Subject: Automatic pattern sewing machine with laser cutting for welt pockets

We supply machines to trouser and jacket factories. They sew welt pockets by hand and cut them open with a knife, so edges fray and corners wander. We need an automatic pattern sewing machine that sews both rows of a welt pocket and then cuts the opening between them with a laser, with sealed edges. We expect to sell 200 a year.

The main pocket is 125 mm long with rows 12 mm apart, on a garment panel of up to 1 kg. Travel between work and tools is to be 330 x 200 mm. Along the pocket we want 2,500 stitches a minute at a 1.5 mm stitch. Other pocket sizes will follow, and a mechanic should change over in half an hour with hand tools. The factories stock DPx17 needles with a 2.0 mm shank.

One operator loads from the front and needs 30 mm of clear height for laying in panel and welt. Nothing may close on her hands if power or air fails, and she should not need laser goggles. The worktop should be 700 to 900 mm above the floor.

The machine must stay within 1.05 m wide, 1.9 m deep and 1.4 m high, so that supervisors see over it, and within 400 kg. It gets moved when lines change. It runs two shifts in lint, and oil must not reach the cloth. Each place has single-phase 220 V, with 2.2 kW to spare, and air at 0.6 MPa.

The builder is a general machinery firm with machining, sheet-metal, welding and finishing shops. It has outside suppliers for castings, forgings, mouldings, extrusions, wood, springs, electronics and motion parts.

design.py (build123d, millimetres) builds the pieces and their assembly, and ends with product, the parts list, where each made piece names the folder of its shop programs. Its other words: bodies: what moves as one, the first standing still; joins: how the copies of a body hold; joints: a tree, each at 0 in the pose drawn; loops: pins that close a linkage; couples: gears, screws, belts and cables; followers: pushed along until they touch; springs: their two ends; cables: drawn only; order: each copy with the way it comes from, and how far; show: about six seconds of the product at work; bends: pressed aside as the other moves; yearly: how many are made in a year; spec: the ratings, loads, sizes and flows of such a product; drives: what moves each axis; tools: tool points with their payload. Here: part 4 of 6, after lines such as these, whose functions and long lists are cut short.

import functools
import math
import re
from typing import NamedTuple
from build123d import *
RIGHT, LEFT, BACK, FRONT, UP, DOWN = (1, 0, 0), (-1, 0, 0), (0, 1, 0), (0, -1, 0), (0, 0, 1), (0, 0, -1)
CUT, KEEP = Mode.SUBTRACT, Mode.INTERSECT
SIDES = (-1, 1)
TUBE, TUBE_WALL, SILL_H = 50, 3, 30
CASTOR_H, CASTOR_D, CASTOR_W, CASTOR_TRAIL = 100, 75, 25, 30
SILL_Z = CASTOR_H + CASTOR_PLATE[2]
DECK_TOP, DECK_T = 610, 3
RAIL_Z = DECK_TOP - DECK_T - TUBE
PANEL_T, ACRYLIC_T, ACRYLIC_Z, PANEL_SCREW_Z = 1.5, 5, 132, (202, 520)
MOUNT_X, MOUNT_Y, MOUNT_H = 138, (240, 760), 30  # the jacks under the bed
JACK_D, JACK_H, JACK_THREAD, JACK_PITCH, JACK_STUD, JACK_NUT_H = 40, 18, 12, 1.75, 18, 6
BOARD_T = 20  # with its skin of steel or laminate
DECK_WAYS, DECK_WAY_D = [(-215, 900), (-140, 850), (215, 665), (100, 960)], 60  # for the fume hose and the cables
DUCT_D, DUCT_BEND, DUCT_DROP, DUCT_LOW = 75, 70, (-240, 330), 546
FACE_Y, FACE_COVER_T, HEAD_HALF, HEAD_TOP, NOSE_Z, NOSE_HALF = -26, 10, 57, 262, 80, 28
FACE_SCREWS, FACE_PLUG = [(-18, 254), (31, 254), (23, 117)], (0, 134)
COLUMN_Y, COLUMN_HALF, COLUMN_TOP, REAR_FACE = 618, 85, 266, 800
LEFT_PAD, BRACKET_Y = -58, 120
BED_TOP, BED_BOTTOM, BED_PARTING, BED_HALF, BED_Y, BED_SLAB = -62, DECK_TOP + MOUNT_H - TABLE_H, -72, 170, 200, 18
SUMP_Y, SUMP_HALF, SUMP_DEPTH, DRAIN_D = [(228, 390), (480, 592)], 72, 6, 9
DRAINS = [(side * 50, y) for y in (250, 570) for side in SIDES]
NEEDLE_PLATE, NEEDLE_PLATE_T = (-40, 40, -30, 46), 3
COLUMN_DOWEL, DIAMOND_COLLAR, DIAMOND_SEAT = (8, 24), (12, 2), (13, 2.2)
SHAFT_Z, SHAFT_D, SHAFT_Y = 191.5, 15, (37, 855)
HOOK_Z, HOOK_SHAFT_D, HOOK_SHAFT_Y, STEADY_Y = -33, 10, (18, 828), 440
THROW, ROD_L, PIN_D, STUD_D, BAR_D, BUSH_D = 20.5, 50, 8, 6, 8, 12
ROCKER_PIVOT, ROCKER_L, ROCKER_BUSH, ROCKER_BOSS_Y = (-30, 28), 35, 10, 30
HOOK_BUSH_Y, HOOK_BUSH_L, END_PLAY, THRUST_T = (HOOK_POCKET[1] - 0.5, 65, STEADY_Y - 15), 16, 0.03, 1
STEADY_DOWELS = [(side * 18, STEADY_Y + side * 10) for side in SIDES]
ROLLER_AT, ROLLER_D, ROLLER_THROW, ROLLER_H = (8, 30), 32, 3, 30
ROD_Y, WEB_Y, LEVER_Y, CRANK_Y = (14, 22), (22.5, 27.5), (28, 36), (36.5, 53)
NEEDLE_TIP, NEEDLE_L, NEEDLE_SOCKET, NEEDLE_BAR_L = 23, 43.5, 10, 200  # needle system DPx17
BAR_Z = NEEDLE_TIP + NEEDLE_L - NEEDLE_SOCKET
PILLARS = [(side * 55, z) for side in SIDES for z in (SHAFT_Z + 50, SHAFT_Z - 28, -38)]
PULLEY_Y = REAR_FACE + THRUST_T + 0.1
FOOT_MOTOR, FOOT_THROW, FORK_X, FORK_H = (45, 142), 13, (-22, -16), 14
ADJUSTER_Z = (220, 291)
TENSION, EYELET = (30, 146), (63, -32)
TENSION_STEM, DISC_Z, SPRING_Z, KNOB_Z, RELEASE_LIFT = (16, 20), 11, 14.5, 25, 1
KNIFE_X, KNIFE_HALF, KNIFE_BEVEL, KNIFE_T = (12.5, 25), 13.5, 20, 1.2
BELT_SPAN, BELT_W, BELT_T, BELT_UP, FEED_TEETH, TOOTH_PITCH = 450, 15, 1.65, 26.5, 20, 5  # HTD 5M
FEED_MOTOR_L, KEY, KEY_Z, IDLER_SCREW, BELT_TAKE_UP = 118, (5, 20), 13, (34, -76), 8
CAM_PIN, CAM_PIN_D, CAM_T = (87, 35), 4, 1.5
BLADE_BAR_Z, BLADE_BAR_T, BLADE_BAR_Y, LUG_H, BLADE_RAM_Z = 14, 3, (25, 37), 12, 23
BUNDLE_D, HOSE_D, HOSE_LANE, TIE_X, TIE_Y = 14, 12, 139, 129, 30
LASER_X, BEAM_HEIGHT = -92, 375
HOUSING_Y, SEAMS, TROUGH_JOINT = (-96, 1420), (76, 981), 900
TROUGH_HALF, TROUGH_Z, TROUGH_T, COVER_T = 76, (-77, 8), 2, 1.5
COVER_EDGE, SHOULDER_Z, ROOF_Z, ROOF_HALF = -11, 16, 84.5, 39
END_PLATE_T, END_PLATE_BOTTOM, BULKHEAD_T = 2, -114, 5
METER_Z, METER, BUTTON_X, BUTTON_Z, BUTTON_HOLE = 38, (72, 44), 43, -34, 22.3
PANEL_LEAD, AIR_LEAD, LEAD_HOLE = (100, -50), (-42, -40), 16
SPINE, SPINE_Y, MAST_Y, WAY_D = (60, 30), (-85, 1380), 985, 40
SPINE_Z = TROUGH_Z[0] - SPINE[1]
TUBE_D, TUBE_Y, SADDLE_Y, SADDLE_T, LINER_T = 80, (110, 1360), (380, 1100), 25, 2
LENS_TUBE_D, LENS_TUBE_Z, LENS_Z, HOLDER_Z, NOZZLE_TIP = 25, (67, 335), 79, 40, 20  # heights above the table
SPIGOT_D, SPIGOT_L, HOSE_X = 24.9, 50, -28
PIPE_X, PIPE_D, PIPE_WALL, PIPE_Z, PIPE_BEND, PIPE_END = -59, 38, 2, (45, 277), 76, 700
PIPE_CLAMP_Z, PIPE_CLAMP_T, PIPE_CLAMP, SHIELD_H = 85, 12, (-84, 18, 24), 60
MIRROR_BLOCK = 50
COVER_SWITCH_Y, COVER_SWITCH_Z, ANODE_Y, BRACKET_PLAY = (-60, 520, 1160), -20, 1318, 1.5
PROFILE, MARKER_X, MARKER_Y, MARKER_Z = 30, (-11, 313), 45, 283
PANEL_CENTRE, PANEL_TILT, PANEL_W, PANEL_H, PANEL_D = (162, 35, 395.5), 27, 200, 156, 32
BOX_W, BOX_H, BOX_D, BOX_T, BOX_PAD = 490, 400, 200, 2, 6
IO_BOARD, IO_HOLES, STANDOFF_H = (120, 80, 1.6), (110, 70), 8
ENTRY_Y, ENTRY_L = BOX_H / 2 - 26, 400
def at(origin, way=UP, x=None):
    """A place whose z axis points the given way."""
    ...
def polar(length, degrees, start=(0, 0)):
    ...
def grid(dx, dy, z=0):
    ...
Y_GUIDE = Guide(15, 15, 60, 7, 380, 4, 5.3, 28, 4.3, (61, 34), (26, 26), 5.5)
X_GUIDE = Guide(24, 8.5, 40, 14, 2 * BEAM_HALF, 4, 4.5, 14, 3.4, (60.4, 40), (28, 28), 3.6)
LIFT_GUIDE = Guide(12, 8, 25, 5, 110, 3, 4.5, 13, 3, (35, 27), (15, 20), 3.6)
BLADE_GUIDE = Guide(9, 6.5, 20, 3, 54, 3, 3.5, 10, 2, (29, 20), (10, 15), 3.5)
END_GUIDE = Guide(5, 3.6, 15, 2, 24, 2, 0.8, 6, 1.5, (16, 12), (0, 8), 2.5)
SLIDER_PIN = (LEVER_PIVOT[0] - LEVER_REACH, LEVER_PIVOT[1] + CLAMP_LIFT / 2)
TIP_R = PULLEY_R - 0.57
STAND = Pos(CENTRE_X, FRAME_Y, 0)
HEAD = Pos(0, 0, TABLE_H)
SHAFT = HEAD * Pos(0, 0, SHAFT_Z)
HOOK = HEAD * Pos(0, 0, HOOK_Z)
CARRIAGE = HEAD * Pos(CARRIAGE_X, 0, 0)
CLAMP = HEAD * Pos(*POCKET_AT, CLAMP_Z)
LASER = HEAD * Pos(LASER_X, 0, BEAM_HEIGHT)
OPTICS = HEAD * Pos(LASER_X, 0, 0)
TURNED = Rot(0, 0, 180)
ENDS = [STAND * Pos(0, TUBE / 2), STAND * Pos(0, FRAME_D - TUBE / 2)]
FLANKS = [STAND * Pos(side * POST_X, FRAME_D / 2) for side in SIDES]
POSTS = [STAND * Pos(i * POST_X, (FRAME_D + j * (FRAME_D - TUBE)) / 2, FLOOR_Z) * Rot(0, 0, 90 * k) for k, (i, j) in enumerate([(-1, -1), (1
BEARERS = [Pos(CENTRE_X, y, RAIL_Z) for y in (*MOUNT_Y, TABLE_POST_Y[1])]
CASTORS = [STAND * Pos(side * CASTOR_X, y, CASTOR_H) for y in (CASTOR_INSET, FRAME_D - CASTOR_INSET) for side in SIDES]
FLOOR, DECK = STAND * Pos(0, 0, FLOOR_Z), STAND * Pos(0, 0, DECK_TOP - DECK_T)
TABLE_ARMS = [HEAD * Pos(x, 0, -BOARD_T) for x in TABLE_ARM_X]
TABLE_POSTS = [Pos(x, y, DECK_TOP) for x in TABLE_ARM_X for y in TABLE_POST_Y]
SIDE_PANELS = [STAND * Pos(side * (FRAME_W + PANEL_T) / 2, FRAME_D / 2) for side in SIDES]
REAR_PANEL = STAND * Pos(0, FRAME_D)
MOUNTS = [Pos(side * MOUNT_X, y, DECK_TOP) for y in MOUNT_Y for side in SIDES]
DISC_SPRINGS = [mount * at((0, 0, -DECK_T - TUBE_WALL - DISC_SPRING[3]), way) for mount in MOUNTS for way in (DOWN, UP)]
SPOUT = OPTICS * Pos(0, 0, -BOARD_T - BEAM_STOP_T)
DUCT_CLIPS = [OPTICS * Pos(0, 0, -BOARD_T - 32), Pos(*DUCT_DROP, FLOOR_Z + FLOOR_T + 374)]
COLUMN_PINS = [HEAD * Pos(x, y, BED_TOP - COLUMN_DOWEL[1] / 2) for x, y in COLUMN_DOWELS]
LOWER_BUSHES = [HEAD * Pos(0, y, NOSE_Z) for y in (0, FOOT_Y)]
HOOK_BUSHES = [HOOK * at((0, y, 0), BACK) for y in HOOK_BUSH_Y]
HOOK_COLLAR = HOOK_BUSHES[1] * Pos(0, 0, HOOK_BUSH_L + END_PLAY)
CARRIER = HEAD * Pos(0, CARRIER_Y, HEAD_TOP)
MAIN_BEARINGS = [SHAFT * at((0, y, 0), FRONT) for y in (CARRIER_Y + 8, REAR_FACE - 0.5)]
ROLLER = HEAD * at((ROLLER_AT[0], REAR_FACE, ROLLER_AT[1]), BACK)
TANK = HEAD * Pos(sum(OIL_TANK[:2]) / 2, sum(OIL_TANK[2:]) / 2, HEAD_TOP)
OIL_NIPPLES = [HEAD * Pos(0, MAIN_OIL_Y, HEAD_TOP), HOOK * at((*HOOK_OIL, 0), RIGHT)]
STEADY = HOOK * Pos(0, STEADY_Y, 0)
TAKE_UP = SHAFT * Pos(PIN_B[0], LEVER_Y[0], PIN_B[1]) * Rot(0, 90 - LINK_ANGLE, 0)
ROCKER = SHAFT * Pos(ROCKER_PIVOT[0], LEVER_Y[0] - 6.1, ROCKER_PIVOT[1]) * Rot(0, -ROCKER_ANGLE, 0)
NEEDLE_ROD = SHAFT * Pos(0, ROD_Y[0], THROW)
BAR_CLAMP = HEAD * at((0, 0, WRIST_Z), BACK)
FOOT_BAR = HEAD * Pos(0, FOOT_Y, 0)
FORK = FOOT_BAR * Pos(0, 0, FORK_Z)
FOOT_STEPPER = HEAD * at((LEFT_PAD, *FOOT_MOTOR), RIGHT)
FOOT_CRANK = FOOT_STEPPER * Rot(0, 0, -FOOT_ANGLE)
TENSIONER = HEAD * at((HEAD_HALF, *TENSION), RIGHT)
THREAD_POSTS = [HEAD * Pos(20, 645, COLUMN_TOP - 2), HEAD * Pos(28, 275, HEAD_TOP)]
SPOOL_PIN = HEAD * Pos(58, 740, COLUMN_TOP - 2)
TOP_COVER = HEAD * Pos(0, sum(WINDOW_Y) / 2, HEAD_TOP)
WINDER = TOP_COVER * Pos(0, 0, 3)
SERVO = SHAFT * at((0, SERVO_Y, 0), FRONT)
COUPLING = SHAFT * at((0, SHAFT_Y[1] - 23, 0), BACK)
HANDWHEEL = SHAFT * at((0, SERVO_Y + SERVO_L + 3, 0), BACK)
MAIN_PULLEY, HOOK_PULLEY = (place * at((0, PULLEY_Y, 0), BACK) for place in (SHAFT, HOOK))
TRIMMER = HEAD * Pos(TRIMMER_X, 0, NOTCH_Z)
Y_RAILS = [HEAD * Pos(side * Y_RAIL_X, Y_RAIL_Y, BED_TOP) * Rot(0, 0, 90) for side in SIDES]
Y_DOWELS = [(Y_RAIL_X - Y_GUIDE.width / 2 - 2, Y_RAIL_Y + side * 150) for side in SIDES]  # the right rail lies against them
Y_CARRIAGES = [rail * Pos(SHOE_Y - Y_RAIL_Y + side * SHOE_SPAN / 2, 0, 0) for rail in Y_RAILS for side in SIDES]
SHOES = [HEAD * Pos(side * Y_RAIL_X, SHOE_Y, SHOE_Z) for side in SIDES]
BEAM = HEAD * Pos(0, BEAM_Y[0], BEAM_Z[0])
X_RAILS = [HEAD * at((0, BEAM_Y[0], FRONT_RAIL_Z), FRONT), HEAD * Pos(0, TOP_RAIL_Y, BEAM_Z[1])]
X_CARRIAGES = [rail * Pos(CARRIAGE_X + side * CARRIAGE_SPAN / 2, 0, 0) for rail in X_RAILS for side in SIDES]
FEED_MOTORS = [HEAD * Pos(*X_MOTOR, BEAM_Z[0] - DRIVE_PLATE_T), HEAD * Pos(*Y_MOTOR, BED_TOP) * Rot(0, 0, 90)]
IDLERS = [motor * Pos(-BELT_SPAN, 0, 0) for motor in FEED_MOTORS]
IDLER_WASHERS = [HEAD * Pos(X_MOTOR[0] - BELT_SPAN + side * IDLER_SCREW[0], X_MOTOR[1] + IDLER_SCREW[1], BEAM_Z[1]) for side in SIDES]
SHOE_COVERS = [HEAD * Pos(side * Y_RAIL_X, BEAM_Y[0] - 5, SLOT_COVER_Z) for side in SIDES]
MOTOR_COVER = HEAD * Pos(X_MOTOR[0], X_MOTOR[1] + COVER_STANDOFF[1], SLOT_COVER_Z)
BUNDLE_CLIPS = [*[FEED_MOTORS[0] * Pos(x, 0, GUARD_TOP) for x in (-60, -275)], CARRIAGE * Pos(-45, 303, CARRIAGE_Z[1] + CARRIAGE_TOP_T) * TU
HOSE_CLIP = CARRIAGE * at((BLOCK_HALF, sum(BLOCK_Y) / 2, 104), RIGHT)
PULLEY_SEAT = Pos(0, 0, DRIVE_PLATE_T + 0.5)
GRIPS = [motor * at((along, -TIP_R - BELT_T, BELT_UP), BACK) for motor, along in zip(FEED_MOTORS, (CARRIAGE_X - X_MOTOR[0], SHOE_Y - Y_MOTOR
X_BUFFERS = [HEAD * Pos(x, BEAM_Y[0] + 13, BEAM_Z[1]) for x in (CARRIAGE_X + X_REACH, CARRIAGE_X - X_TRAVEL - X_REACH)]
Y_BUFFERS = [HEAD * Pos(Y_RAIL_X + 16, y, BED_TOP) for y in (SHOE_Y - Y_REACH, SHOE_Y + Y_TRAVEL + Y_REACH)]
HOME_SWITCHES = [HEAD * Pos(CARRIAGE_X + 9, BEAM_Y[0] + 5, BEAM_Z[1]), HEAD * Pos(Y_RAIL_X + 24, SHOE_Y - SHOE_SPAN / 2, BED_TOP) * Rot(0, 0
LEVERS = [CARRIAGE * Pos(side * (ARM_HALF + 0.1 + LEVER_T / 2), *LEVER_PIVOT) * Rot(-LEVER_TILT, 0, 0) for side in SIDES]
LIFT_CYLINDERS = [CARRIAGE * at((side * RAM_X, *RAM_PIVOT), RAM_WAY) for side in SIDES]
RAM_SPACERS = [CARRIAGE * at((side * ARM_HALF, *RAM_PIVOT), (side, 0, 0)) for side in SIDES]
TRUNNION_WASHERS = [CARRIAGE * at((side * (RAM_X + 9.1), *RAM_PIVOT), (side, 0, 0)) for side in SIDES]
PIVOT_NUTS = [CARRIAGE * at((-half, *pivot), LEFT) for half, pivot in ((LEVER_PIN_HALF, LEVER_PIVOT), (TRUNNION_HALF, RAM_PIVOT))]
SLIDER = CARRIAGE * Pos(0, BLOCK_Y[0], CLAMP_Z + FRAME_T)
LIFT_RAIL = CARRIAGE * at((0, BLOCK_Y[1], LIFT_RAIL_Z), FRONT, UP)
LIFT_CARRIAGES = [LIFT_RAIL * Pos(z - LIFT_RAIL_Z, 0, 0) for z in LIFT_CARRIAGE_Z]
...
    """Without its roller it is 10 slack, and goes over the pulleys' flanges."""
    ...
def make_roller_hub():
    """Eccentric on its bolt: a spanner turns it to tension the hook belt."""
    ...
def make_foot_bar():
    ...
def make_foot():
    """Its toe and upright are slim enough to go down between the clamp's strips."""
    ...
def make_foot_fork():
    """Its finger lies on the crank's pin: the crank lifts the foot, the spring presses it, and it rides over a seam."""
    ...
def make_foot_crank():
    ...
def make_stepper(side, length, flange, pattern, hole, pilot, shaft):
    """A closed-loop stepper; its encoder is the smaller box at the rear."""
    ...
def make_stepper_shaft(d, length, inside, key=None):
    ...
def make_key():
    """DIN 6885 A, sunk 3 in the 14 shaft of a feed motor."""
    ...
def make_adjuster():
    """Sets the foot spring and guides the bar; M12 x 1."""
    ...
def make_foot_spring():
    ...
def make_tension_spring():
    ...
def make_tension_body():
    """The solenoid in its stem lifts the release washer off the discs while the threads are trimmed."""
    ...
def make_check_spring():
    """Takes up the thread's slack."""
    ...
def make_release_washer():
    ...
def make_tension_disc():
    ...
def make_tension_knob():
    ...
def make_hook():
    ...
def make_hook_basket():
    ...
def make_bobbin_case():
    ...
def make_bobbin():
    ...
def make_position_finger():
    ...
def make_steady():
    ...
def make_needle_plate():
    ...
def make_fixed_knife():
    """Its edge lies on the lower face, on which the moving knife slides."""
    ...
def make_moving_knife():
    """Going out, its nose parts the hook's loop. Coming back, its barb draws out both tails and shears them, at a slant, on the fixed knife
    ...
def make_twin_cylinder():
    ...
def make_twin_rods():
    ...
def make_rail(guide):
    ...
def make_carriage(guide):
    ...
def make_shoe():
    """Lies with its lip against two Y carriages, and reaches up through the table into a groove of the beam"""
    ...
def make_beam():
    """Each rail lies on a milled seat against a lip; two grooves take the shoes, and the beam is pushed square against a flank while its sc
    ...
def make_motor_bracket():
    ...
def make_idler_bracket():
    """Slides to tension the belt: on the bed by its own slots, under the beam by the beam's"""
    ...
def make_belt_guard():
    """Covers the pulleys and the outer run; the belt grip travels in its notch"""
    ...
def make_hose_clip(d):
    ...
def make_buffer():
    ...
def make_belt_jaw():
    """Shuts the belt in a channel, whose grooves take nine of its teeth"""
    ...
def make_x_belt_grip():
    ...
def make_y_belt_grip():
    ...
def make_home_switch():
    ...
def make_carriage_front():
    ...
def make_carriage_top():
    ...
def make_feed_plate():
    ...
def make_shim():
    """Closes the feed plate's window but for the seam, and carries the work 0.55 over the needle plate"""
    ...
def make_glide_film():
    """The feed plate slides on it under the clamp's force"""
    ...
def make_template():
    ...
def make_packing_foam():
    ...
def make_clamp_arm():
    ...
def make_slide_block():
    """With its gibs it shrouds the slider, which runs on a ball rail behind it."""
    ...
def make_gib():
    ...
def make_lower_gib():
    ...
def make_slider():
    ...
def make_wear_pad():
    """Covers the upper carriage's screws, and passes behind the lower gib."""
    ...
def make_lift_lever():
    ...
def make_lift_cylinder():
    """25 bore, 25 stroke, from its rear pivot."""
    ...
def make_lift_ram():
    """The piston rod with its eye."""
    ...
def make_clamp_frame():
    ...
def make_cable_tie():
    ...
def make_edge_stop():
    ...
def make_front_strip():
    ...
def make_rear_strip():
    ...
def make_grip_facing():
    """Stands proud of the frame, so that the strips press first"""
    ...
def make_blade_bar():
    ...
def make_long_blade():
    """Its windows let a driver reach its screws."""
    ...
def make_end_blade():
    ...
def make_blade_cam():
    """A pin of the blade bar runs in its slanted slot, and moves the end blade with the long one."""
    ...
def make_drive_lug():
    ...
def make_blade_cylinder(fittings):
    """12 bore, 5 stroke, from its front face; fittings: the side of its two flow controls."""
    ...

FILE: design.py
def make_spine_bracket():
    """Its wide holes let the head be jacked without bending the spine"""
    pad = LEFT_PAD - LASER_X
    with BuildPart() as bracket:
        prism("Y", outline([(pad, 0), (-36, 0), (-36, -96, 6), (pad, -96)]), -12.5, 12.5)
        for washer in BRACKET_WASHERS:
            seat = washer.position - BRACKET.position
            rod(6 + 2 * BRACKET_PLAY, seat, RIGHT, pad, CUT)
            rod(13 + 2 * BRACKET_PLAY, seat, LEFT, 40, CUT)
        screw_holes(BRACKET, tap=["Spine screw"])
    return bracket.part


def make_mast():
    with BuildPart() as mast:
        tube("Z", -TUBE / 2, TUBE / 2, -TUBE / 2, TUBE / 2, 6, MAST_CAP.position.Z - DECK_TOP)
    return mast.part


def make_mast_foot():
    with BuildPart() as foot:
        prism("Z", panel(-56, 56, -34, 34, 6), 0, 6)
        rod(WAY_D, (0, 0, 0), UP, 6, CUT)
        screw_holes(MAST_FOOT, clear=["Mast foot screw"])
    return foot.part


def make_mast_cap():
    with BuildPart() as cap:
        prism("Z", panel(-32, 32, -56, 56, 6), 0, 6)
        rod(WAY_D, (0, 0, 0), UP, 6, CUT)
        screw_holes(MAST_CAP, clear=["Mast cap screw"])
    return cap.part


def trough(start, end, ways):
    (low, top), half = TROUGH_Z, TROUGH_HALF
    with BuildPart() as sheet:
        prism("Y", folded([(-half, top), (-half, low), (half, low), (half, top)], TROUGH_T, TROUGH_T), start, end)
        for d, point, way in ways:
            rod(d, point, way, TROUGH_T, CUT)
        screw_holes(LASER, clear=["Trough screw", "Saddle screw", "Mirror block screw", "Cover switch screw"], tap=["Cover screw", "Earth screw"])
    return sheet.part


def make_front_trough():
    """The trough is in two lengths for the brake"""
    low = TROUGH_Z[0]
    return trough(HOUSING_Y[0], TROUGH_JOINT, [(LENS_TUBE_D + 2, (0, 0, low), UP), (LEAD_HOLE, (*AIR_LEAD, low), UP), (LEAD_HOLE, (TROUGH_HALF, *PANEL_LEAD), LEFT)])


def make_rear_trough():
    return trough(TROUGH_JOINT + 0.5, HOUSING_Y[1], [(WAY_D, (0, MAST_Y, TROUGH_Z[0]), UP)])


def cover(start, end):
    half, roof = TROUGH_HALF, ROOF_Z - COVER_T
    with BuildPart() as sheet:
        prism("Y", folded(mirrored([(ROOF_HALF - 1, roof), (half, SHOULDER_Z), (half, COVER_EDGE)][::-1])[::-1], COVER_T, 2), start, end)
        screw_holes(LASER, clear=["Cover screw"])
    return sheet.part


def make_front_cover():
    return cover(HOUSING_Y[0] + 0.3, SEAMS[0] - 0.5)


def make_tube_lid():
    return cover(SEAMS[0] + 0.5, SEAMS[1] - 0.5)


def make_rear_cover():
    return cover(SEAMS[1] + 0.5, HOUSING_Y[1] - 0.3)


def make_bulkhead():
    half, low = TROUGH_HALF - TROUGH_T - 0.1, TROUGH_Z[0] + TROUGH_T
    with BuildPart() as bulkhead:
        prism("Y", outline(mirrored([(half, low, 4), (half, SHOULDER_Z + 2, 4), (ROOF_HALF - 2, ROOF_Z - COVER_T - 0.5, 4)])), 0, BULKHEAD_T)
        prism("Y", outline(mirrored([(half - 11, low + 14, 6), (half - 11, SHOULDER_Z, 6), (ROOF_HALF - 2, ROOF_Z - 14, 6)])), 0, BULKHEAD_T, CUT)
        screw_holes(BULKHEADS[0], tap=["End plate screw"])
    return bulkhead.part


def end_plate(start, bottom, radius):
    prism("Y", outline(mirrored([(TROUGH_HALF + 3, bottom, radius), (TROUGH_HALF + 3, SHOULDER_Z + 1, 8), (ROOF_HALF + 1, ROOF_Z + 1.5, 4)])), start, start + END_PLATE_T)
    screw_holes(LASER, clear=["End plate screw"])


def make_front_plate():
    front = HOUSING_Y[0] - END_PLATE_T
    with BuildPart() as plate:
        end_plate(front, END_PLATE_BOTTOM, 38)
        block(3 - METER[0] / 2, METER[0] / 2 - 3, front, HOUSING_Y[0], METER_Z + 3 - METER[1] / 2, METER_Z - 3 + METER[1] / 2, CUT)
        for side in SIDES:
            rod(BUTTON_HOLE, (side * BUTTON_X, front, BUTTON_Z), BACK, END_PLATE_T, CUT)
    return plate.part


def make_rear_plate():
    with BuildPart() as plate:
        end_plate(HOUSING_Y[1], TROUGH_Z[0], 4)
    return plate.part


def make_cover_switch():
    """As its cover presses it; lifting the cover cuts the laser supply"""
    touch = SHOULDER_Z + 6 * (ROOF_Z - COVER_T - SHOULDER_Z) / (TROUGH_HALF - ROOF_HALF + 1) - COVER_SWITCH_Z
    with BuildPart() as switch:
        prism("X", panel(-15, 15, -5, 30, 2), 0, 14)
        rod(6, (7, 0, 30), UP, touch - 30)
        for side in SIDES:
            rod(4, (0, side * 10, 0), RIGHT, 8, CUT)
    return switch.part


def make_meter():
    (w, h), body = (size / 2 for size in METER), -END_PLATE_T - 0.05
    with BuildPart() as meter:
        prism("Z", panel(-w, w, -h, h, 2), 0, 6, taper=8)
        block(3.2 - w, w - 3.2, 3.2 - h, h - 3.2, -20, 0)
        for side in SIDES:  # catches
            prism("Y", outline([(side * (w - 3.3), body), (side * (w - 2.5), body), (side * (w - 3.3), body - 7)]), -5, 5)
        block(-27, 16, -10, 11, 5, 6, CUT)
        rod(11, (25, 5, 6), UP, 5)
        rod(8, (25, -9, 6), UP, 1.5)
    return meter.part


def make_meter_display():
    with BuildPart() as display:
        block(-27, 16, -10, 11, 5, 5.6)
    return display.part


def make_button(mushroom):
    with BuildPart() as button:
        cap = [(0, 27), (9, 27), (14.5, 23), (14.5, 17), (9, 15), (9, 9), (14.5, 8)] if mushroom else [(0, 11), (11.5, 11), (11.5, 12), (14.5, 12)]
        turned([*cap, (14.5, 0), (11, 0), (11, -14), (10, -14), (10, -45), (0, -45)])
    return button.part


def make_key_switch():
    """Enables the laser"""
    with BuildPart() as switch:
        turned([(0, 12), (13, 12), (14.5, 10), (14.5, 0), (11, 0), (11, -14), (10, -14), (10, -45), (0, -45)])
        prism("X", outline([(-3, 12), (3, 12), (3, 16), (10, 18, 3), (10, 34, 6), (-10, 34, 6), (-10, 18, 3), (-3, 16)]), -1, 1)
    return switch.part


# Tube and optics


def make_laser_tube():
    r, length = TUBE_D / 2, TUBE_Y[1] - TUBE_Y[0]
    with BuildPart() as glass:
        turned([(0, 30), (16, 30), (16, 70), (r, 120, 20), (r, length - 120, 20), (16, length - 70), (16, length - 30), (0, length - 30)])
        turned([(8, 130), (r - 2.5, 130), (r - 2.5, length - 130), (8, length - 130)], CUT)
        for z in (60, length - 60):  # upturned water ports
            rod(9, (0, 0, z), FRONT, 36)
    return glass.part


def make_tube_cap():
    with BuildPart() as cap:
        rod(30, (0, 0, 0), UP, 30)
        for z in range(0, 25, 6):
            rod(42, (0, 0, z), UP, 3)
        rod(12, (0, 0, 0), UP, 10, CUT)
    return cap.part


def make_anode_boot():
    """Covers the tube's high-voltage pin and grips its lead"""
    with BuildPart() as boot:
        rod(38, (0, -11, 0), BACK, 22)
        rod(16, (0, 0, 0), LEFT, 40)
        rod(31.6, (0, -11, 0), BACK, 22, CUT)
        rod(6, (0, 0, 0), LEFT, 40, CUT)
    return boot.part


def make_saddle():
    half = SADDLE_T / 2
    with BuildPart() as saddle:
        prism("Y", panel(-62, 62, TROUGH_Z[0] + TROUGH_T, -1, 2), -half, half)
        rod(TUBE_D + 2 * LINER_T, (0, -half, 0), BACK, SADDLE_T, CUT)
        screw_holes(SADDLES[0], clear=["Saddle screw"], tap=["Saddle cap screw"])
    return saddle.part


def make_saddle_cap():
    half = SADDLE_T / 2
    with BuildPart() as cap:
        prism("Y", outline(mirrored([(62, 0), (62, 13, 2), (47.5, 13, 3.1), (47.5, 30, 8), (26, 52, 8)])), -half, half)
        rod(TUBE_D + 2 * LINER_T, (0, -half, 0), BACK, SADDLE_T, CUT)
        screw_holes(SADDLES[0], clear=["Saddle cap screw"])
    return cap.part


def make_liner():
    with BuildPart() as liner:
        rod(TUBE_D + 2 * LINER_T, (0, -SADDLE_T / 2, 0), BACK, SADDLE_T)
        rod(TUBE_D - 0.6, (0, -SADDLE_T / 2, 0), BACK, SADDLE_T, CUT)
    return liner.part


def make_mirror_block():
    half, low = MIRROR_BLOCK / 2, TROUGH_Z[0] + TROUGH_T
    with BuildPart() as mount:
        prism("X", outline([(-half, low), (half, low), (half, half), (-half, -half)]), -half, half)
        rod(LENS_TUBE_D, (0, 0, low), UP, 42, CUT)
        rod(14, (0, 0, low), UP, 90, CUT)
        rod(14, (0, half, 0), FRONT, 40, CUT)
        screw_holes(LASER, tap=["Mirror block screw", "Mirror screw"])
        set_screw_hole(LASER, "Focus screw", 2)
    return mount.part


def make_mirror_plate():
    """Three thumb screws rock it on an O-ring"""
    with BuildPart() as plate:
        turned([(0, 3), (12.6, 3), (12.6, 1), (13.9, 1), (13.9, 1.7), (16.3, 1.7), (16.3, 1), (24, 1), (24, 7.7), (0, 7.7)])
        screw_holes(MIRROR, clear=["Mirror screw"])
    return plate.part


def make_disc(d, z0, z1):
    with BuildPart() as disc:
        rod(d, (0, 0, z0), UP, z1 - z0)
    return disc.part


def make_o_ring(bore, cord):
    with BuildPart() as ring:
        Torus((bore + cord) / 2, cord / 2)
    return ring.part


def make_lens_tube():
    """M22 x 1 at its lower end, under the 20 lens; its spigot slides in the mirror block for focus."""
    low, top = LENS_TUBE_Z
    with BuildPart() as barrel:
        turned([(11, low), (LENS_TUBE_D / 2, low), (LENS_TUBE_D / 2, top - SPIGOT_L), (SPIGOT_D / 2, top - SPIGOT_L), (SPIGOT_D / 2, top), (8.5, top), (8.5, LENS_Z + 2), (10.5, LENS_Z + 2), (10.5, low + 9), (11, low + 9)])
    return barrel.part


def make_lens_holder():
    """M22 x 1 above, M18 x 1 below, and an M5 port for the assist air."""
    low, joint = HOLDER_Z, LENS_TUBE_Z[0]
    with BuildPart() as holder:
        turned([(9, low), (13.5, low), (14, low + 0.5), (14, joint - 0.5), (13.5, joint), (10.3, joint), (10.3, joint + 2), (11, joint + 2), (11, joint + 7), (10, joint + 8), (10, LENS_Z - 1.2), (8.5, LENS_Z - 1.2), (8.5, low + 10), (9, low + 10)])
        rod(5, (0, 0, low + 18), LEFT, 15, CUT)
    return holder.part


def make_nozzle():
    with BuildPart() as nozzle:
        turned([(1.5, NOZZLE_TIP), (3, NOZZLE_TIP), (12.5, HOLDER_Z - 6), (12.5, HOLDER_Z), (8.3, HOLDER_Z), (8.3, HOLDER_Z + 2), (9, HOLDER_Z + 2), (9, HOLDER_Z + 6.4), (8.4, HOLDER_Z + 7), (4, HOLDER_Z + 7), (4, NOZZLE_TIP + 9), (1.5, NOZZLE_TIP + 7.5)])
    return nozzle.part


def make_air_elbow():
    with BuildPart() as elbow:
        rod(5, (0, 0, 0), DOWN, 4)
        rod(9, (0, 0, 0), UP, 19)
        rod(10, (0, -4, 14), BACK, 18)
        rod(2.5, (0, 0, -4), UP, 19, CUT)
        rod(4, (0, -2, 14), BACK, 16, CUT)
    return elbow.part


def make_flow_valve():
    with BuildPart() as valve:
        turned([(0, -19), (5, -19), (5, -13), (8, -11), (8, 11), (5, 13), (5, 19), (0, 19)])
        rod(9, (0, 0, 0), FRONT, 18)
    return valve.part

def make_fume_pipe():
    low, high = PIPE_Z
    with BuildPart() as pipe:
        with BuildLine():
            FilletPolyline((0, 0, low), (0, 0, high), (0, PIPE_END, high), radius=PIPE_BEND)
        with BuildSketch(Plane.XY.offset(low)):
            Circle(PIPE_D / 2)
            Circle(PIPE_D / 2 - PIPE_WALL, mode=CUT)
        sweep()
    return pipe.part


def make_pipe_clip():
    seat = BEAM_HEIGHT + SPINE_Z - PIPE_Z[1]
    with BuildPart() as clip:
        rod(PIPE_D + 3, (0, -7.5, 0), BACK, 15)
        block(0, 46, -7.5, 7.5, seat - 2, seat)
        rod(PIPE_D, (0, -7.5, 0), BACK, 15, CUT)
        screw_holes(PIPE_CLIP, clear=["Pipe clip screw"])
    return clip.part


def make_pipe_clamp():
    left, right, half = PIPE_CLAMP
    with BuildPart() as clamp:
        prism("Z", panel(left, right, -half, half, 6), 0, PIPE_CLAMP_T)
        for x, d in ((0, LENS_TUBE_D + 0.5), (PIPE_X, PIPE_D + 0.5), (HOSE_X, 10)):
            rod(d, (x, 0, 0), UP, PIPE_CLAMP_T, CUT)
        screw_holes(PIPE_CLAMP_AT, tap=["Shield screw"])
        set_screw_hole(PIPE_CLAMP_AT, "Pipe clamp screw", 8)
    return clamp.part


def make_shield():
    left, right, half = PIPE_CLAMP
    with BuildPart() as shield:
        prism("Z", folded([(right + 0.5, half - 4), (right + 0.5, -half), (left - 0.5, -half), (left - 0.5, half - 4)], 2, 5), PIPE_CLAMP_T - SHIELD_H, PIPE_CLAMP_T)
        screw_holes(PIPE_CLAMP_AT, clear=["Shield screw"])
    return shield.part


def make_lamp_base():
    """The work lamp's switch box, from the face of its magnet."""
    with BuildPart() as base:
        rod(20, (5, 0, 0), RIGHT, 4)
        prism("Z", panel(8, 38, -15, 15, 7), -19, 14)
        fillet(base.faces().sort_by(Axis.Z)[-1].edges(), 3)
        block(38, 40, -5, 5, -2, 10)
    return base.part


def make_gooseneck():
    start, end = (LAMP_BASE * Pos(22, -15, 7)).position, LAMP_HEAD.position
    with BuildPart() as neck_tube:
        with BuildLine():
            Spline((0, 0, 0), (12, -24, 11), (70, -20, 16), end - start, tangents=(FRONT, Plane(LAMP_HEAD).x_dir))
        with BuildSketch(Plane.XZ):
            Circle(3.2)
        sweep()
    return neck_tube.part


def make_lamp_head():
    with BuildPart() as head:
        prism("Y", outline([(0, -9, 3), (48, -9, 8), (70, 6, 3), (66, 15, 3), (44, 8, 10), (0, 8, 3)]), -12, 12)
        fillet(head.faces().filter_by(Axis.Y).edges(), 2.5)
    return head.part


# Marker bar and touch panel


def make_marker_bar():
    half = PROFILE / 2
    with BuildPart() as bar:
        with BuildSketch() as section:
            RectangleRounded(PROFILE, PROFILE, 2)
            Circle(3.4, mode=CUT)
            for turn in range(4):  # slots for the nuts of the 30 series
                add(outline(mirrored([(4.1, half + 1), (4.1, half - 2), (8.2, half - 2), (8.2, half - 5), (4.2, half - 9)])), rotation=90 * turn, mode=CUT)
        prism("X", section.sketch, *MARKER_X)
        screw_holes(MARKER_BAR, clear=["Marker bar screw"])
    return bar.part


def make_marker_spacer():
    with BuildPart() as spacer:
        prism("Z", panel(-6, 40, -14, 14, 2), HEAD_TOP - MARKER_Z, -PROFILE / 2)
        screw_holes(MARKER_BAR, clear=["Marker bar screw"])
    return spacer.part


def make_bar_cap():
    with BuildPart() as cap:
        prism("Z", panel(-PROFILE / 2, PROFILE / 2, -PROFILE / 2, PROFILE / 2, 2), 0, 3)
        rod(7.3, (0, 0, 0), DOWN, 8)
    return cap.part


def make_slot_nut():
    with BuildPart() as nut:
        prism("X", outline(mirrored([(7.5, -2), (7.5, -4.8), (5, -7.5)])), -8, 8)
        Hole(2.5)
    return nut.part


def make_marker_lamp():
    """A line lamp in its swivel holder, from the screw that clamps it."""
    with BuildPart() as lamp:
        prism("Z", panel(-16, 44, -11, 5, 3), 0, 18)
        rod(13, (30, -24, 20), BACK, 42)
        prism("Z", panel(9, 39, -19, -2, 3), 12, 28)
        rod(5.4, (0, 0, 0), UP, 18, CUT)
    return lamp.part


def make_marker_knobs():
    with BuildPart() as knobs:
        rod(14, (0, 0, 18), UP, 8)
        rod(5, (0, 0, 18), DOWN, 25)
        rod(13, (16, -12, 28), UP, 8)
        rod(15, (-16, -3, 9), LEFT, 6)
        rod(15, (44, -3, 9), RIGHT, 6)
    return knobs.part


def make_panel_bracket():
    lean = 90 - PANEL_TILT
    back = (PANEL * Pos(0, 0, -PANEL_D)).position - PANEL_BRACKET.position
    heel = back.Y - back.Z / math.tan(math.radians(lean))
    with BuildPart() as bracket:
        prism("X", folded([polar(135, lean, (heel, 0)), (heel, 0), (22, 0)], 3, 3), -40, 40)
        prism("Z", panel(-70, 70, -10, 22, 3), 0, 3)
        screw_holes(PANEL_BRACKET, clear=["Panel foot screw", "Touch panel screw"])
    return bracket.part


def make_touch_panel():
    half, top = PANEL_W / 2, PANEL_H / 2
    with BuildPart() as case:
        with BuildSketch() as face:
            with BuildLine():
                ThreePointArc((-half, top - 7), (0, top), (half, top - 7))
                Polyline((half, top - 7), (half, -top), (-half, -top), (-half, top - 7))
            make_face()
            fillet(face.vertices().group_by(Axis.Y)[0], 26)
            fillet(face.vertices().group_by(Axis.Y)[-1], 9)
        extrude(amount=-18)
        fillet(case.faces().sort_by(Axis.Z)[-1].edges(), 4)
        prism("Z", panel(8 - half, half - 8, 8 - top, top - 12, 20), -18, -PANEL_D, taper=30)
        prism("Z", panel(-81, 81, -29, 61, 2), 0, -3, CUT, 35)
        prism("Z", slot(0, -55, 122, 26), -1, 0, CUT)
        block(-15, 15, top - 7, top - 5.5, -1, 0, CUT)
        for x, y, z in grid(50, 50, -PANEL_D):
            rod(4, (x, y, z), UP, 9, CUT)
    return case.part


def make_screen():
    with BuildPart() as screen:
        block(-77, 77, -26, 58, -3, -2.4)
    return screen.part


def make_key_strip():
    with BuildPart() as strip:
        prism("Z", slot(0, -55, 122, 26), -1, 0)
        prism("Z", panel(-35, -9, -60, -50, 2), 0, 1)  # the USB socket
        block(-33, -11, -58, -52, -0.5, 1, CUT)
    return strip.part


# Cabinet equipment


def make_control_box():
    w, h, d = BOX_W / 2, BOX_H / 2, BOX_D - BOX_T
    with BuildPart() as box:
        prism("Y", folded([(24 - w, d), (-w, d), (-w, -BOX_T), (w, -BOX_T), (w, d), (w - 24, d)], BOX_T, BOX_T), BOX_T - h, h - BOX_T)
        prism("Z", slot(0, ENTRY_Y, ENTRY_L, 24), -BOX_T, 0, CUT)  # the cables' way out
        for standoff in STANDOFFS:
            rod(CLEARANCE[3], (BOX.inverse() * standoff).position, DOWN, BOX_T, CUT)
        screw_holes(BOX, tap=["Drive screw", "Box lid screw", "Earth screw", "Cable entry screw"])
    return box.part


def make_cable_entry():
    with BuildPart() as entry:
        prism("Z", panel(-ENTRY_L / 2 - 34, ENTRY_L / 2 + 34, -15.5, 15.5, 4), 0, 10)
        prism("Z", slot(0, 0, ENTRY_L, 23.5), -BOX_T - 1, 0)
        prism("Z", slot(0, 0, ENTRY_L + 8, 11), -BOX_T - 1, 10, CUT)
        screw_holes(CABLE_ENTRY, clear=["Cable entry screw"])
    return entry.part


def make_foot_switch():
    """One pedal lowers and lifts the clamp, the other starts the cycle."""
    with BuildPart() as switch:
        prism("Z", panel(-69, 69, -52, 52, 5), 0, 3)
        prism("X", outline([(32, 3), (52, 3), (52, 22, 3), (32, 22)]), -64, 64)
        for side in SIDES:
            prism("X", outline([(-48, 3), (32, 3), (32, 28, 3), (-48, 15, 4)]), side * 34 - 30, side * 34 + 30)
    return switch.part


def make_box_end():
    with BuildPart() as end:
        prism("Y", panel(-BOX_W / 2, BOX_W / 2, -BOX_T, BOX_D - BOX_T, 2 * BOX_T), -BOX_H / 2, BOX_T - BOX_H / 2)
        screw_holes(BOX, clear=["Control box screw"])
    return end.part


def make_box_lid():
    with BuildPart() as lid:
        with BuildSketch(Plane.XY.offset(BOX_D - BOX_T)):
            RectangleRounded(BOX_W, BOX_H, 4)
            with GridLocations(170, 290, 2, 2), GridLocations(1, 12, 1, 4):
                SlotOverall(120, 5, mode=CUT)
        extrude(amount=COVER_T)
        screw_holes(BOX, clear=["Box lid screw"])
    return lid.part


def make_standoff():
    with BuildPart() as standoff:
        with BuildSketch():
            RegularPolygon(2.75, 6, major_radius=False)
        extrude(amount=STANDOFF_H)
        rod(3, (0, 0, 0), DOWN, 5)
        rod(3, (0, 0, STANDOFF_H), DOWN, 6, CUT)
    return standoff.part


def make_solenoid_board():
    length, width, t = IO_BOARD
    with BuildPart() as board:
        Box(length, width, t, align=(Align.CENTER, Align.CENTER, Align.MIN))
        with GridLocations(*IO_HOLES, 2, 2):
            Hole(1.6)
    return board.part


def make_motion_board():
    t = IO_BOARD[2]
    with BuildPart() as board:
        block(-90, 90, -45, 45, 0, t)
        with GridLocations(170, 80, 2, 2):
            Hole(1.6)
        for x, size in ((-40, 24), (5, 18), (40, 12)):
            block(x - size / 2, x + size / 2, -size / 2, size / 2, t, t + 2)
        with Locations((0, 0, t + 6)), GridLocations(36, 70, 4, 2):
            Box(30, 9, 12)
    return board.part


def housed(unit):
    """The case and mounting ears of a bought unit."""
    w, h, d = unit.size
    prism("Z", panel(-w / 2, w / 2, -h / 2, h / 2, 2), 0, d)
    block(-min(w / 2 - 2, 60), min(w / 2 - 2, 60), -h / 2 - 12, h / 2 + 12, 0, 2)
    for ear in unit.ears():
        rod(5.5 if d > 130 or h > 230 or unit is VALVE_BANK else 4.5, ear, DOWN, 2, CUT)


def make_drive(unit):
    w, h, d = unit.size
    with BuildPart() as drive:
        housed(unit)
        with Locations((-w / 2 + 5, 0, d / 2)), GridLocations(1, 10, 1, int(h / 12)):
            Box(10, 6, d - 12, mode=CUT)  # cooling fins
        for side in SIDES:  # plug-in terminals
            block(2, 13, side * 6, side * (h / 2 - 12), d, d + 12)
    return drive.part


def make_supply(unit):
    w, h, d = unit.size
    with BuildPart() as supply:
        housed(unit)
        block(10 - w / 2, w / 2 - 10, h / 2 - 18, h / 2, 0.6 * d, d, CUT)
        with Locations((0, -10, d)), GridLocations(10, 1, int(w / 14), 1):
            Box(4, h / 2, 4, mode=CUT)
    return supply.part


def make_switchgear():
    w, h, d = SWITCHGEAR.size
    with BuildPart() as gear:
        housed(SWITCHGEAR)
        for y in (-19, 27):  # breaker, contactor and safety relay, one above another
            block(-w, w, y - 0.5, y + 0.5, 10, d, CUT)
        for side in SIDES:
            block(side * 24, side * w, -h, h, d - 22, d, CUT)
        block(-4, 8, -50, -24, d, d + 8)
    return gear.part


def make_valve_bank():
    w, h, d = VALVE_BANK.size
    with BuildPart() as bank:
        housed(VALVE_BANK)
        with Locations((0, 0, d)), GridLocations(1, h / 5, 1, 4):
            Box(w, 2, 70, mode=CUT)
        with Locations((0, h / 10, d + 6)), GridLocations(24, h / 5, 2, 4):
            Cylinder(6, 12)
    return bank.part


def make_regulator():
    w, h, d = REGULATOR.size
    with BuildPart() as regulator:
        housed(REGULATOR)
        block(-w, w, -h / 2 - 1, h / 2 - 3, 2, 90, CUT)
        rod(40, (0, 0, 15), UP, 76)
        rod(34, (0, 0, d), UP, 36)
        rod(42, (w / 2, 0, 130), RIGHT, 18)
        block(-w / 2 - 22, -w / 2, -15, 15, 115, 145)  # pressure switch
    return regulator.part


def make_cooler():
    w, h, d = COOLER.size
    with BuildPart() as cooler:
        housed(COOLER)
        rod(50, (-70, -110, d), UP, 14)
        with Locations((0, h / 2, d / 2 + 20)), GridLocations(16, 1, 12, 1):
            Box(8, 6, 150, mode=CUT)
        for y in (40, 70):  # water out and back
            rod(10, (w / 2, y, 200), RIGHT, 18)
    return cooler.part


def make_filter():
    w, h, d = FILTER.size
    with BuildPart() as unit:
        housed(FILTER)
        rod(DUCT_D, (0, 0, d), UP, 32)
        rod(DUCT_D - 3, (0, 0, d - 20), UP, 52, CUT)
        rod(PIPE_D, (25, h / 2, d - 40), BACK, 30)
        block(-w, w, -h, h, d - 81, d - 80, CUT)  # the seam of the filter drawer
        block(1 - w / 2, w / 2 - 1, 1 - h / 2, h / 2 - 1, d - 81, d - 80)
        for d_ring in (160, 120, 80):  # the fan's outlet
            rod(d_ring, (-w / 2, 0, 130), RIGHT, 3, CUT)
            rod(d_ring - 24, (-w / 2, 0, 130), RIGHT, 3)
    return unit.part


def make_main_switch_front():
    with BuildPart() as front:
        prism("Z", panel(-24, 24, -24, 24, 3), 0, 5)
        rod(29, (0, 0, 5), UP, 3)
        prism("Z", slot(0, 0, 26, 8, 90), 8, 25, taper=3)
        rod(6, (0, 0, 0), DOWN, PANEL_T + 4)
        for corner in grid(36, 36, 2.5):
            rod(8.2, corner, UP, 3, CUT)
        screw_holes(MAIN_SWITCH, clear=["Main switch screw"])
    return front.part


def make_main_switch():
    with BuildPart() as body:
        prism("Z", panel(-21.5, 21.5, -21.5, 21.5, 4), -PANEL_T, -PANEL_T - 29.6)
        for d, place in [(6.1, (0, 0, -PANEL_T)), *[(4, corner) for corner in grid(36, 36, -PANEL_T)]]:
            rod(d, place, DOWN, 12, CUT)
    return body.part


def make_earth_lug():
    with BuildPart() as lug:
        prism("Z", link([(0, 0, 4.5), (12, 0, 2.5)], 4), 0, 1)
        rod(5, (8, 0, 2.6), RIGHT, 10)
        rod(4.3, (0, 0, 0), UP, 1, CUT)
    return lug.part


def make_gland():
    with BuildPart() as gland:
        turned([(5, -10), (10, -10), (10, 0), (13, 0), (13, 16), (9, 22), (5, 22)])
    return gland.part


def placed(places, shape):
    return [place * shape for place in places]


def screws(name):
    return placed(SCREWS[name].seats, make_screw(SCREWS[name].size))


if __name__ == "__main__":
    assembly = Compound(children=[
        *placed([end * Pos(0, 0, SILL_Z) for end in ENDS], make_sill()),  # Sill
        *placed([flank * Pos(0, 0, SILL_Z) for flank in FLANKS], make_side_sill()),  # Side sill
        *placed([end * Pos(0, 0, RAIL_Z) for end in ENDS], make_top_rail()),  # Top rail
        *placed([flank * Pos(0, 0, RAIL_Z) for flank in FLANKS], make_side_rail()),  # Side rail
        *placed(BEARERS, make_bearer()),  # Bearer
        *placed(POSTS, make_post()),  # Post
        *placed(CASTORS, make_castor_plate()),  # Castor plate
        FLOOR * make_floor_pan(),  # Floor pan-1
        DECK * make_deck(),  # Deck-1
        *placed(TABLE_POSTS, make_table_post()),  # Table post
        *placed(TABLE_ARMS, make_table_arm()),  # Table arm
        STAND * make_front_panel(),  # Front panel-1
        *placed(SIDE_PANELS, make_side_panel()),  # Side panel
        REAR_PANEL * make_rear_panel(),  # Rear panel-1
        *placed(CASTORS, make_castor_fork()),  # Castor fork
        *placed([castor * at((0, -CASTOR_TRAIL, CASTOR_D / 2 - CASTOR_H), RIGHT) for castor in CASTORS], make_castor_wheel()),  # Castor wheel
        *placed(MOUNTS, make_jack()),  # Jack
        *placed([mount * Pos(0, 0, MOUNT_H - JACK_NUT_H) for mount in MOUNTS], make_nut(JACK_THREAD, 18, JACK_NUT_H)),  # Jack nut
        *placed(DISC_SPRINGS, make_disc_spring()),  # Disc spring
        HEAD * make_table_top(),  # Table top-1
        HEAD * make_table_board(),  # Table board-1
        HEAD * make_rear_table(),  # Rear table-1
        HEAD * make_rear_table_skin(),  # Rear table skin-1
        *placed(SHOE_COVERS, make_shoe_cover()),  # Shoe cover
        MOTOR_COVER * make_motor_cover(),  # Motor cover-1
        SPOUT * make_beam_stop(),  # Beam stop-1
        SPOUT * make_duct_spout(),  # Duct spout-1
        OPTICS * Pos(0, 0, -BOARD_T - 15) * make_duct(),  # Duct-1
        *placed(DUCT_CLIPS, make_duct_clip()),  # Duct clip
        *placed([Pos(*way, DECK_TOP - DECK_T) for way in DECK_WAYS], make_grommet(DECK_WAY_D, DECK_T)),  # Deck grommet
        HEAD * make_bed(),  # Bed-1
        HEAD * make_arm(),  # Arm-1
        COLUMN_PINS[0] * make_dowel(*COLUMN_DOWEL),  # Column dowel-1
        COLUMN_PINS[1] * Pos(0, 0, DIAMOND_COLLAR[1] - DIAMOND_SEAT[1]) * make_diamond_pin(),  # Diamond pin-1
        *placed([*[HEAD * Pos(x, y, BED_TOP - 6.5) for x, y in STEADY_DOWELS], *[HEAD * Pos(x, y, BED_TOP - 8.5) for x, y in Y_DOWELS]], make_dowel(4, 12)),  # Bed dowel
        *placed([HEAD * at((x, y, BED_TOP - BED_SLAB), DOWN) for x, y in DRAINS], make_plug(DRAIN_D)),  # Drain plug
        HEAD * make_face_cover(),  # Face cover-1
        HEAD * at((FACE_PLUG[0], FACE_Y - FACE_COVER_T, FACE_PLUG[1]), FRONT) * make_plug(10),  # Face plug-1
        HEAD * make_thread_guide(),  # Thread guide-1
        TOP_COVER * make_top_cover(),  # Top cover-1
        TOP_COVER * Pos(*EYELET, -1) * make_bush(3, 6.1, 5),  # Eyelet-1
        SPOOL_PIN * make_spool_pin(),  # Spool pin-1
        WINDER * make_winder(),  # Bobbin winder-1
        TANK * make_oil_tank(),  # Oil tank-1
        *placed(OIL_NIPPLES, make_oil_nipple()),  # Oil nipple
        HEAD * Pos(0, 0, HEAD_TOP) * make_oil_cap(),  # Oil cap-1
        HEAD * make_take_up_guard(),  # Take-up guard-1
        *placed(THREAD_POSTS, make_thread_post()),  # Thread post
        HEAD * make_motor_plate(),  # Motor plate-1
        *placed([HEAD * at((x, REAR_FACE, z), BACK) for x, z in PILLARS], make_pillar()),  # Pillar
        HEAD * make_belt_hood(),  # Belt hood-1
        HEAD * make_hood_side(),  # Hood side-1
        SHAFT * make_main_shaft(),  # Main shaft-1
        SHAFT * at((0, CRANK_Y[1], 0), BACK) * make_bush(SHAFT_D + 0.04, 21, 25),  # Main bush-1
        CARRIER * make_bearing_carrier(),  # Bearing carrier-1
        *placed(MAIN_BEARINGS, make_bush(SHAFT_D + 0.03, 21.01, 16)),  # Main bearing
        SHAFT * at((0, REAR_FACE, 0), BACK) * make_washer(SHAFT_D + 0.1, 28, THRUST_T),  # Thrust washer-1
        SHAFT * make_crank(),  # Crank-1
        SHAFT * make_crank_pin(),  # Crank pin-1
        NEEDLE_ROD * make_needle_rod(),  # Needle rod-1
        TAKE_UP * make_take_up_lever(),  # Take-up lever-1
        *placed([place * at((0, 0, 0), BACK) for place in (NEEDLE_ROD, TAKE_UP)], make_bush(PIN_D + 0.03, 12.01, 8)),  # Needle bearing
        ROCKER * make_rocker(),  # Rocker-1
        *placed([ROCKER * at((x, 0, 0), BACK) for x in (0, ROCKER_L)], make_bush(STUD_D + 0.03, ROCKER_BUSH, 6)),  # Rocker bush
        ROCKER * at((0, -1, 0), BACK) * make_dowel(STUD_D, 24),  # Rocker pin-1
        NEEDLE_ROD * at((0, 0, -ROD_L), BACK) * make_bush(STUD_D + 0.03, 10.01, 8),  # Wrist bearing-1
        BAR_CLAMP * make_bar_clamp(),  # Bar clamp-1
        HEAD * Pos(0, 0, BAR_Z) * make_needle_bar(),  # Needle bar-1
        HEAD * Pos(0, 0, BAR_Z) * make_thread_ring(),  # Thread ring-1
        HEAD * Pos(0, 0, NEEDLE_TIP) * make_needle(),  # Needle-1
        HEAD * at((0, 0, HEAD_TOP), DOWN) * make_upper_bush(),  # Upper bush-1
        *placed(LOWER_BUSHES, make_bush(BAR_D + 0.04, BUSH_D, 16)),  # Lower bush
        SERVO * make_servo(),  # Servo motor-1
        SERVO * make_servo_shaft(),  # Servo shaft-1
        COUPLING * make_coupling(),  # Coupling-1
        HANDWHEEL * make_handwheel(),  # Handwheel-1
        MAIN_PULLEY * make_pulley(2 * FEED_TEETH, SHAFT_D, 36, 5),  # Main pulley-1
        HOOK_PULLEY * make_pulley(FEED_TEETH, HOOK_SHAFT_D, 23, 4),  # Hook pulley-1
        SHAFT * at((0, PULLEY_Y + 18, 0), BACK, DOWN) * make_hook_belt(),  # Hook belt-1
        ROLLER * make_roller_hub(),  # Roller hub-1
        ROLLER * Pos(0, 0, 9.6) * make_bush(18.05, ROLLER_D, ROLLER_H - 11.1),  # Belt roller-1
        HOOK * make_hook_shaft(),  # Hook shaft-1
        *placed(HOOK_BUSHES, make_bush(HOOK_SHAFT_D + 0.04, 16, HOOK_BUSH_L)),  # Hook bush
        HOOK_COLLAR * make_hook_collar(),  # Hook collar-1
        HOOK * at((0, REAR_FACE - 0.5, 0), FRONT) * make_bush(HOOK_SHAFT_D + 0.03, 14.01, 12),  # Hook bearing-1
        STEADY * make_steady(),  # Steady-1
        HOOK * make_hook(),  # Hook-1
        HOOK * make_hook_basket(),  # Hook basket-1
        HOOK * at((0, -5.2, 0), BACK) * make_bobbin_case(),  # Bobbin case-1
        HOOK * at((0, -2.1, 0), BACK) * make_bobbin(),  # Bobbin-1
        HEAD * make_position_finger(),  # Position finger-1
        HEAD * make_needle_plate(),  # Needle plate-1
        HEAD * Pos(0, 0, -NEEDLE_PLATE_T - KNIFE_T) * make_fixed_knife(),  # Fixed knife-1
        HEAD * make_moving_knife(),  # Moving knife-1
        TRIMMER * make_twin_cylinder(),  # Twin cylinder-1
        TRIMMER * make_twin_rods(),  # Twin rods-1
        FOOT_BAR * make_foot_bar(),  # Foot bar-1
        FOOT_BAR * make_foot(),  # Foot-1
        FORK * make_foot_fork(),  # Foot fork-1
        FOOT_CRANK * make_foot_crank(),  # Foot crank-1
        FOOT_STEPPER * make_stepper(56, 45, 5, 47.14, 4.5, 38.1, 8),  # Foot motor-1
        FOOT_CRANK * make_stepper_shaft(8, 21, 45),  # Foot motor shaft-1
        FORK * Pos(0, 0, FORK_H / 2) * make_foot_spring(),  # Foot spring-1
        FOOT_BAR * Pos(0, 0, ADJUSTER_Z[0]) * make_adjuster(),  # Adjuster-1
        FOOT_BAR * Pos(0, 0, HEAD_TOP) * make_nut(12, 18, 6),  # Adjuster nut-1
        TENSIONER * make_tension_body(),  # Tension body-1
        TENSIONER * Rot(0, 0, 150) * make_check_spring(),  # Check spring-1
        TENSIONER * make_release_washer(),  # Release washer-1
        *placed([TENSIONER * at((0, 0, DISC_Z), way) for way in (DOWN, UP)], make_tension_disc()),  # Tension disc
        TENSIONER * Pos(0, 0, SPRING_Z) * make_tension_spring(),  # Tension spring-1
        TENSIONER * Pos(0, 0, KNOB_Z) * make_tension_knob(),  # Tension knob-1
        *placed(Y_RAILS, make_rail(Y_GUIDE)),  # Y rail
        *placed(Y_CARRIAGES, make_carriage(Y_GUIDE)),  # Y carriage
        *placed(SHOES, make_shoe()),  # Shoe
        BEAM * make_beam(),  # Beam-1
        *placed(X_RAILS, make_rail(X_GUIDE)),  # X rail
        *placed(X_CARRIAGES, make_carriage(X_GUIDE)),  # X carriage
        *placed(FEED_MOTORS, make_motor_bracket()),  # Motor bracket
        *placed(FEED_MOTORS, make_stepper(86, FEED_MOTOR_L, 9, 69.6, 6.5, 73, 14)),  # Feed motor
        *placed(FEED_MOTORS, make_stepper_shaft(14, 36, FEED_MOTOR_L, make_key())),  # Feed motor shaft
        *placed(FEED_MOTORS, make_key()),  # Feed key
        *placed([motor * PULLEY_SEAT for motor in FEED_MOTORS], make_pulley(FEED_TEETH, 14, 24, 4, KEY[0])),  # Feed pulley
        *placed(IDLERS, make_idler_bracket()),  # Idler bracket
        *placed(IDLER_WASHERS + BRACKET_WASHERS, make_washer(6.4, 12, 1.6)),  # M6 washer
        *placed([idler * PULLEY_SEAT for idler in IDLERS], make_pulley(FEED_TEETH, 10, 24)),  # Idler
        *placed([idler * Pos(0, 0, BELT_UP) for idler in IDLERS], make_belt((0, 0, TIP_R), (BELT_SPAN, 0, TIP_R))),  # Feed belt
        *placed(FEED_MOTORS, make_belt_guard()),  # Belt guard
        *placed(BUNDLE_CLIPS, make_hose_clip(BUNDLE_D)),  # Bundle clip
        HOSE_CLIP * make_hose_clip(HOSE_D),  # Hose clip-1
        *placed(GRIPS, make_belt_jaw()),  # Belt jaw
        GRIPS[0] * make_x_belt_grip(),  # X belt grip-1
        GRIPS[1] * make_y_belt_grip(),  # Y belt grip-1
        *placed(X_BUFFERS + Y_BUFFERS, make_buffer()),  # Buffer
        *placed(HOME_SWITCHES, make_home_switch()),  # Home switch

        CARRIAGE * make_carriage_front(),  # Carriage front-1
        CARRIAGE * make_carriage_top(),  # Carriage top-1
        HEAD * make_feed_plate(),  # Feed plate-1
        HEAD * make_shim(),  # Shim-1
        HEAD * make_glide_film(),  # Glide film-1
        HEAD * make_template(),  # Template-1
        CLAMP * make_packing_foam(),  # Packing foam-1
        CARRIAGE * make_clamp_arm(),  # Clamp arm-1
        LIFT_RAIL * make_rail(LIFT_GUIDE),  # Lift rail-1
        *placed(LIFT_CARRIAGES, make_carriage(LIFT_GUIDE)),  # Lift carriage
        CARRIAGE * make_slide_block(),  # Slide block-1
        CARRIAGE * make_gib(),  # Gib-1
        CARRIAGE * make_lower_gib(),  # Lower gib-1
        SLIDER * make_slider(),  # Slider-1
        CARRIAGE * at((-30, *SLIDER_PIN), RIGHT) * make_dowel(6, 60),  # Slider pin-1
        CARRIAGE * make_wear_pad(),  # Wear pad-1
        *placed(LEVERS, make_lift_lever()),  # Lift lever
        *placed(LIFT_CYLINDERS, make_lift_cylinder()),  # Lift cylinder
        *placed(LIFT_CYLINDERS, make_lift_ram()),  # Lift ram
        *placed(RAM_SPACERS, make_bush(8.1, 12, 6)),  # Trunnion spacer
        *placed(TRUNNION_WASHERS, make_bush(8.4, 16, 1.6)),  # Trunnion washer
        *placed(PIVOT_NUTS, make_nut(6, 10, 7)),  # Pivot nut
        CLAMP * make_clamp_frame(),  # Clamp frame-1
        *placed([CLAMP * Pos(0, side * TIE_Y, 0) for side in SIDES], make_cable_tie()),  # Cable tie
        CLAMP * make_edge_stop(),  # Edge stop-1
        CLAMP * TURNED * make_front_strip(),  # Front strip-1
        CLAMP * make_rear_strip(),  # Rear strip-1
        *placed(BLADES, make_grip_facing()),  # Grip facing
        *placed(BLADE_RAILS, make_rail(BLADE_GUIDE)),  # Blade rail
        *placed(BLADE_CARRIAGES, make_carriage(BLADE_GUIDE)),  # Blade carriage
        *placed(BLADES, make_blade_bar()),  # Blade bar
        *placed(BLADES, make_long_blade()),  # Long blade
        *placed(BLADES, make_end_blade()),  # End blade
        *placed(END_RAILS, make_rail(END_GUIDE)),  # End rail
        *placed(END_CARRIAGES, make_carriage(END_GUIDE)),  # End carriage
        *placed(BLADES, make_blade_cam()),  # Blade cam
        *placed([place * at((*CAM_PIN, BLADE_BAR_Z + BLADE_BAR_T), DOWN) for place in BLADES], make_dowel(CAM_PIN_D, 8)),  # Cam pin
        *placed(LUGS, make_drive_lug()),  # Drive lug
        BLADE_CYLINDERS[0] * make_blade_cylinder(-1),  # Front blade cylinder-1
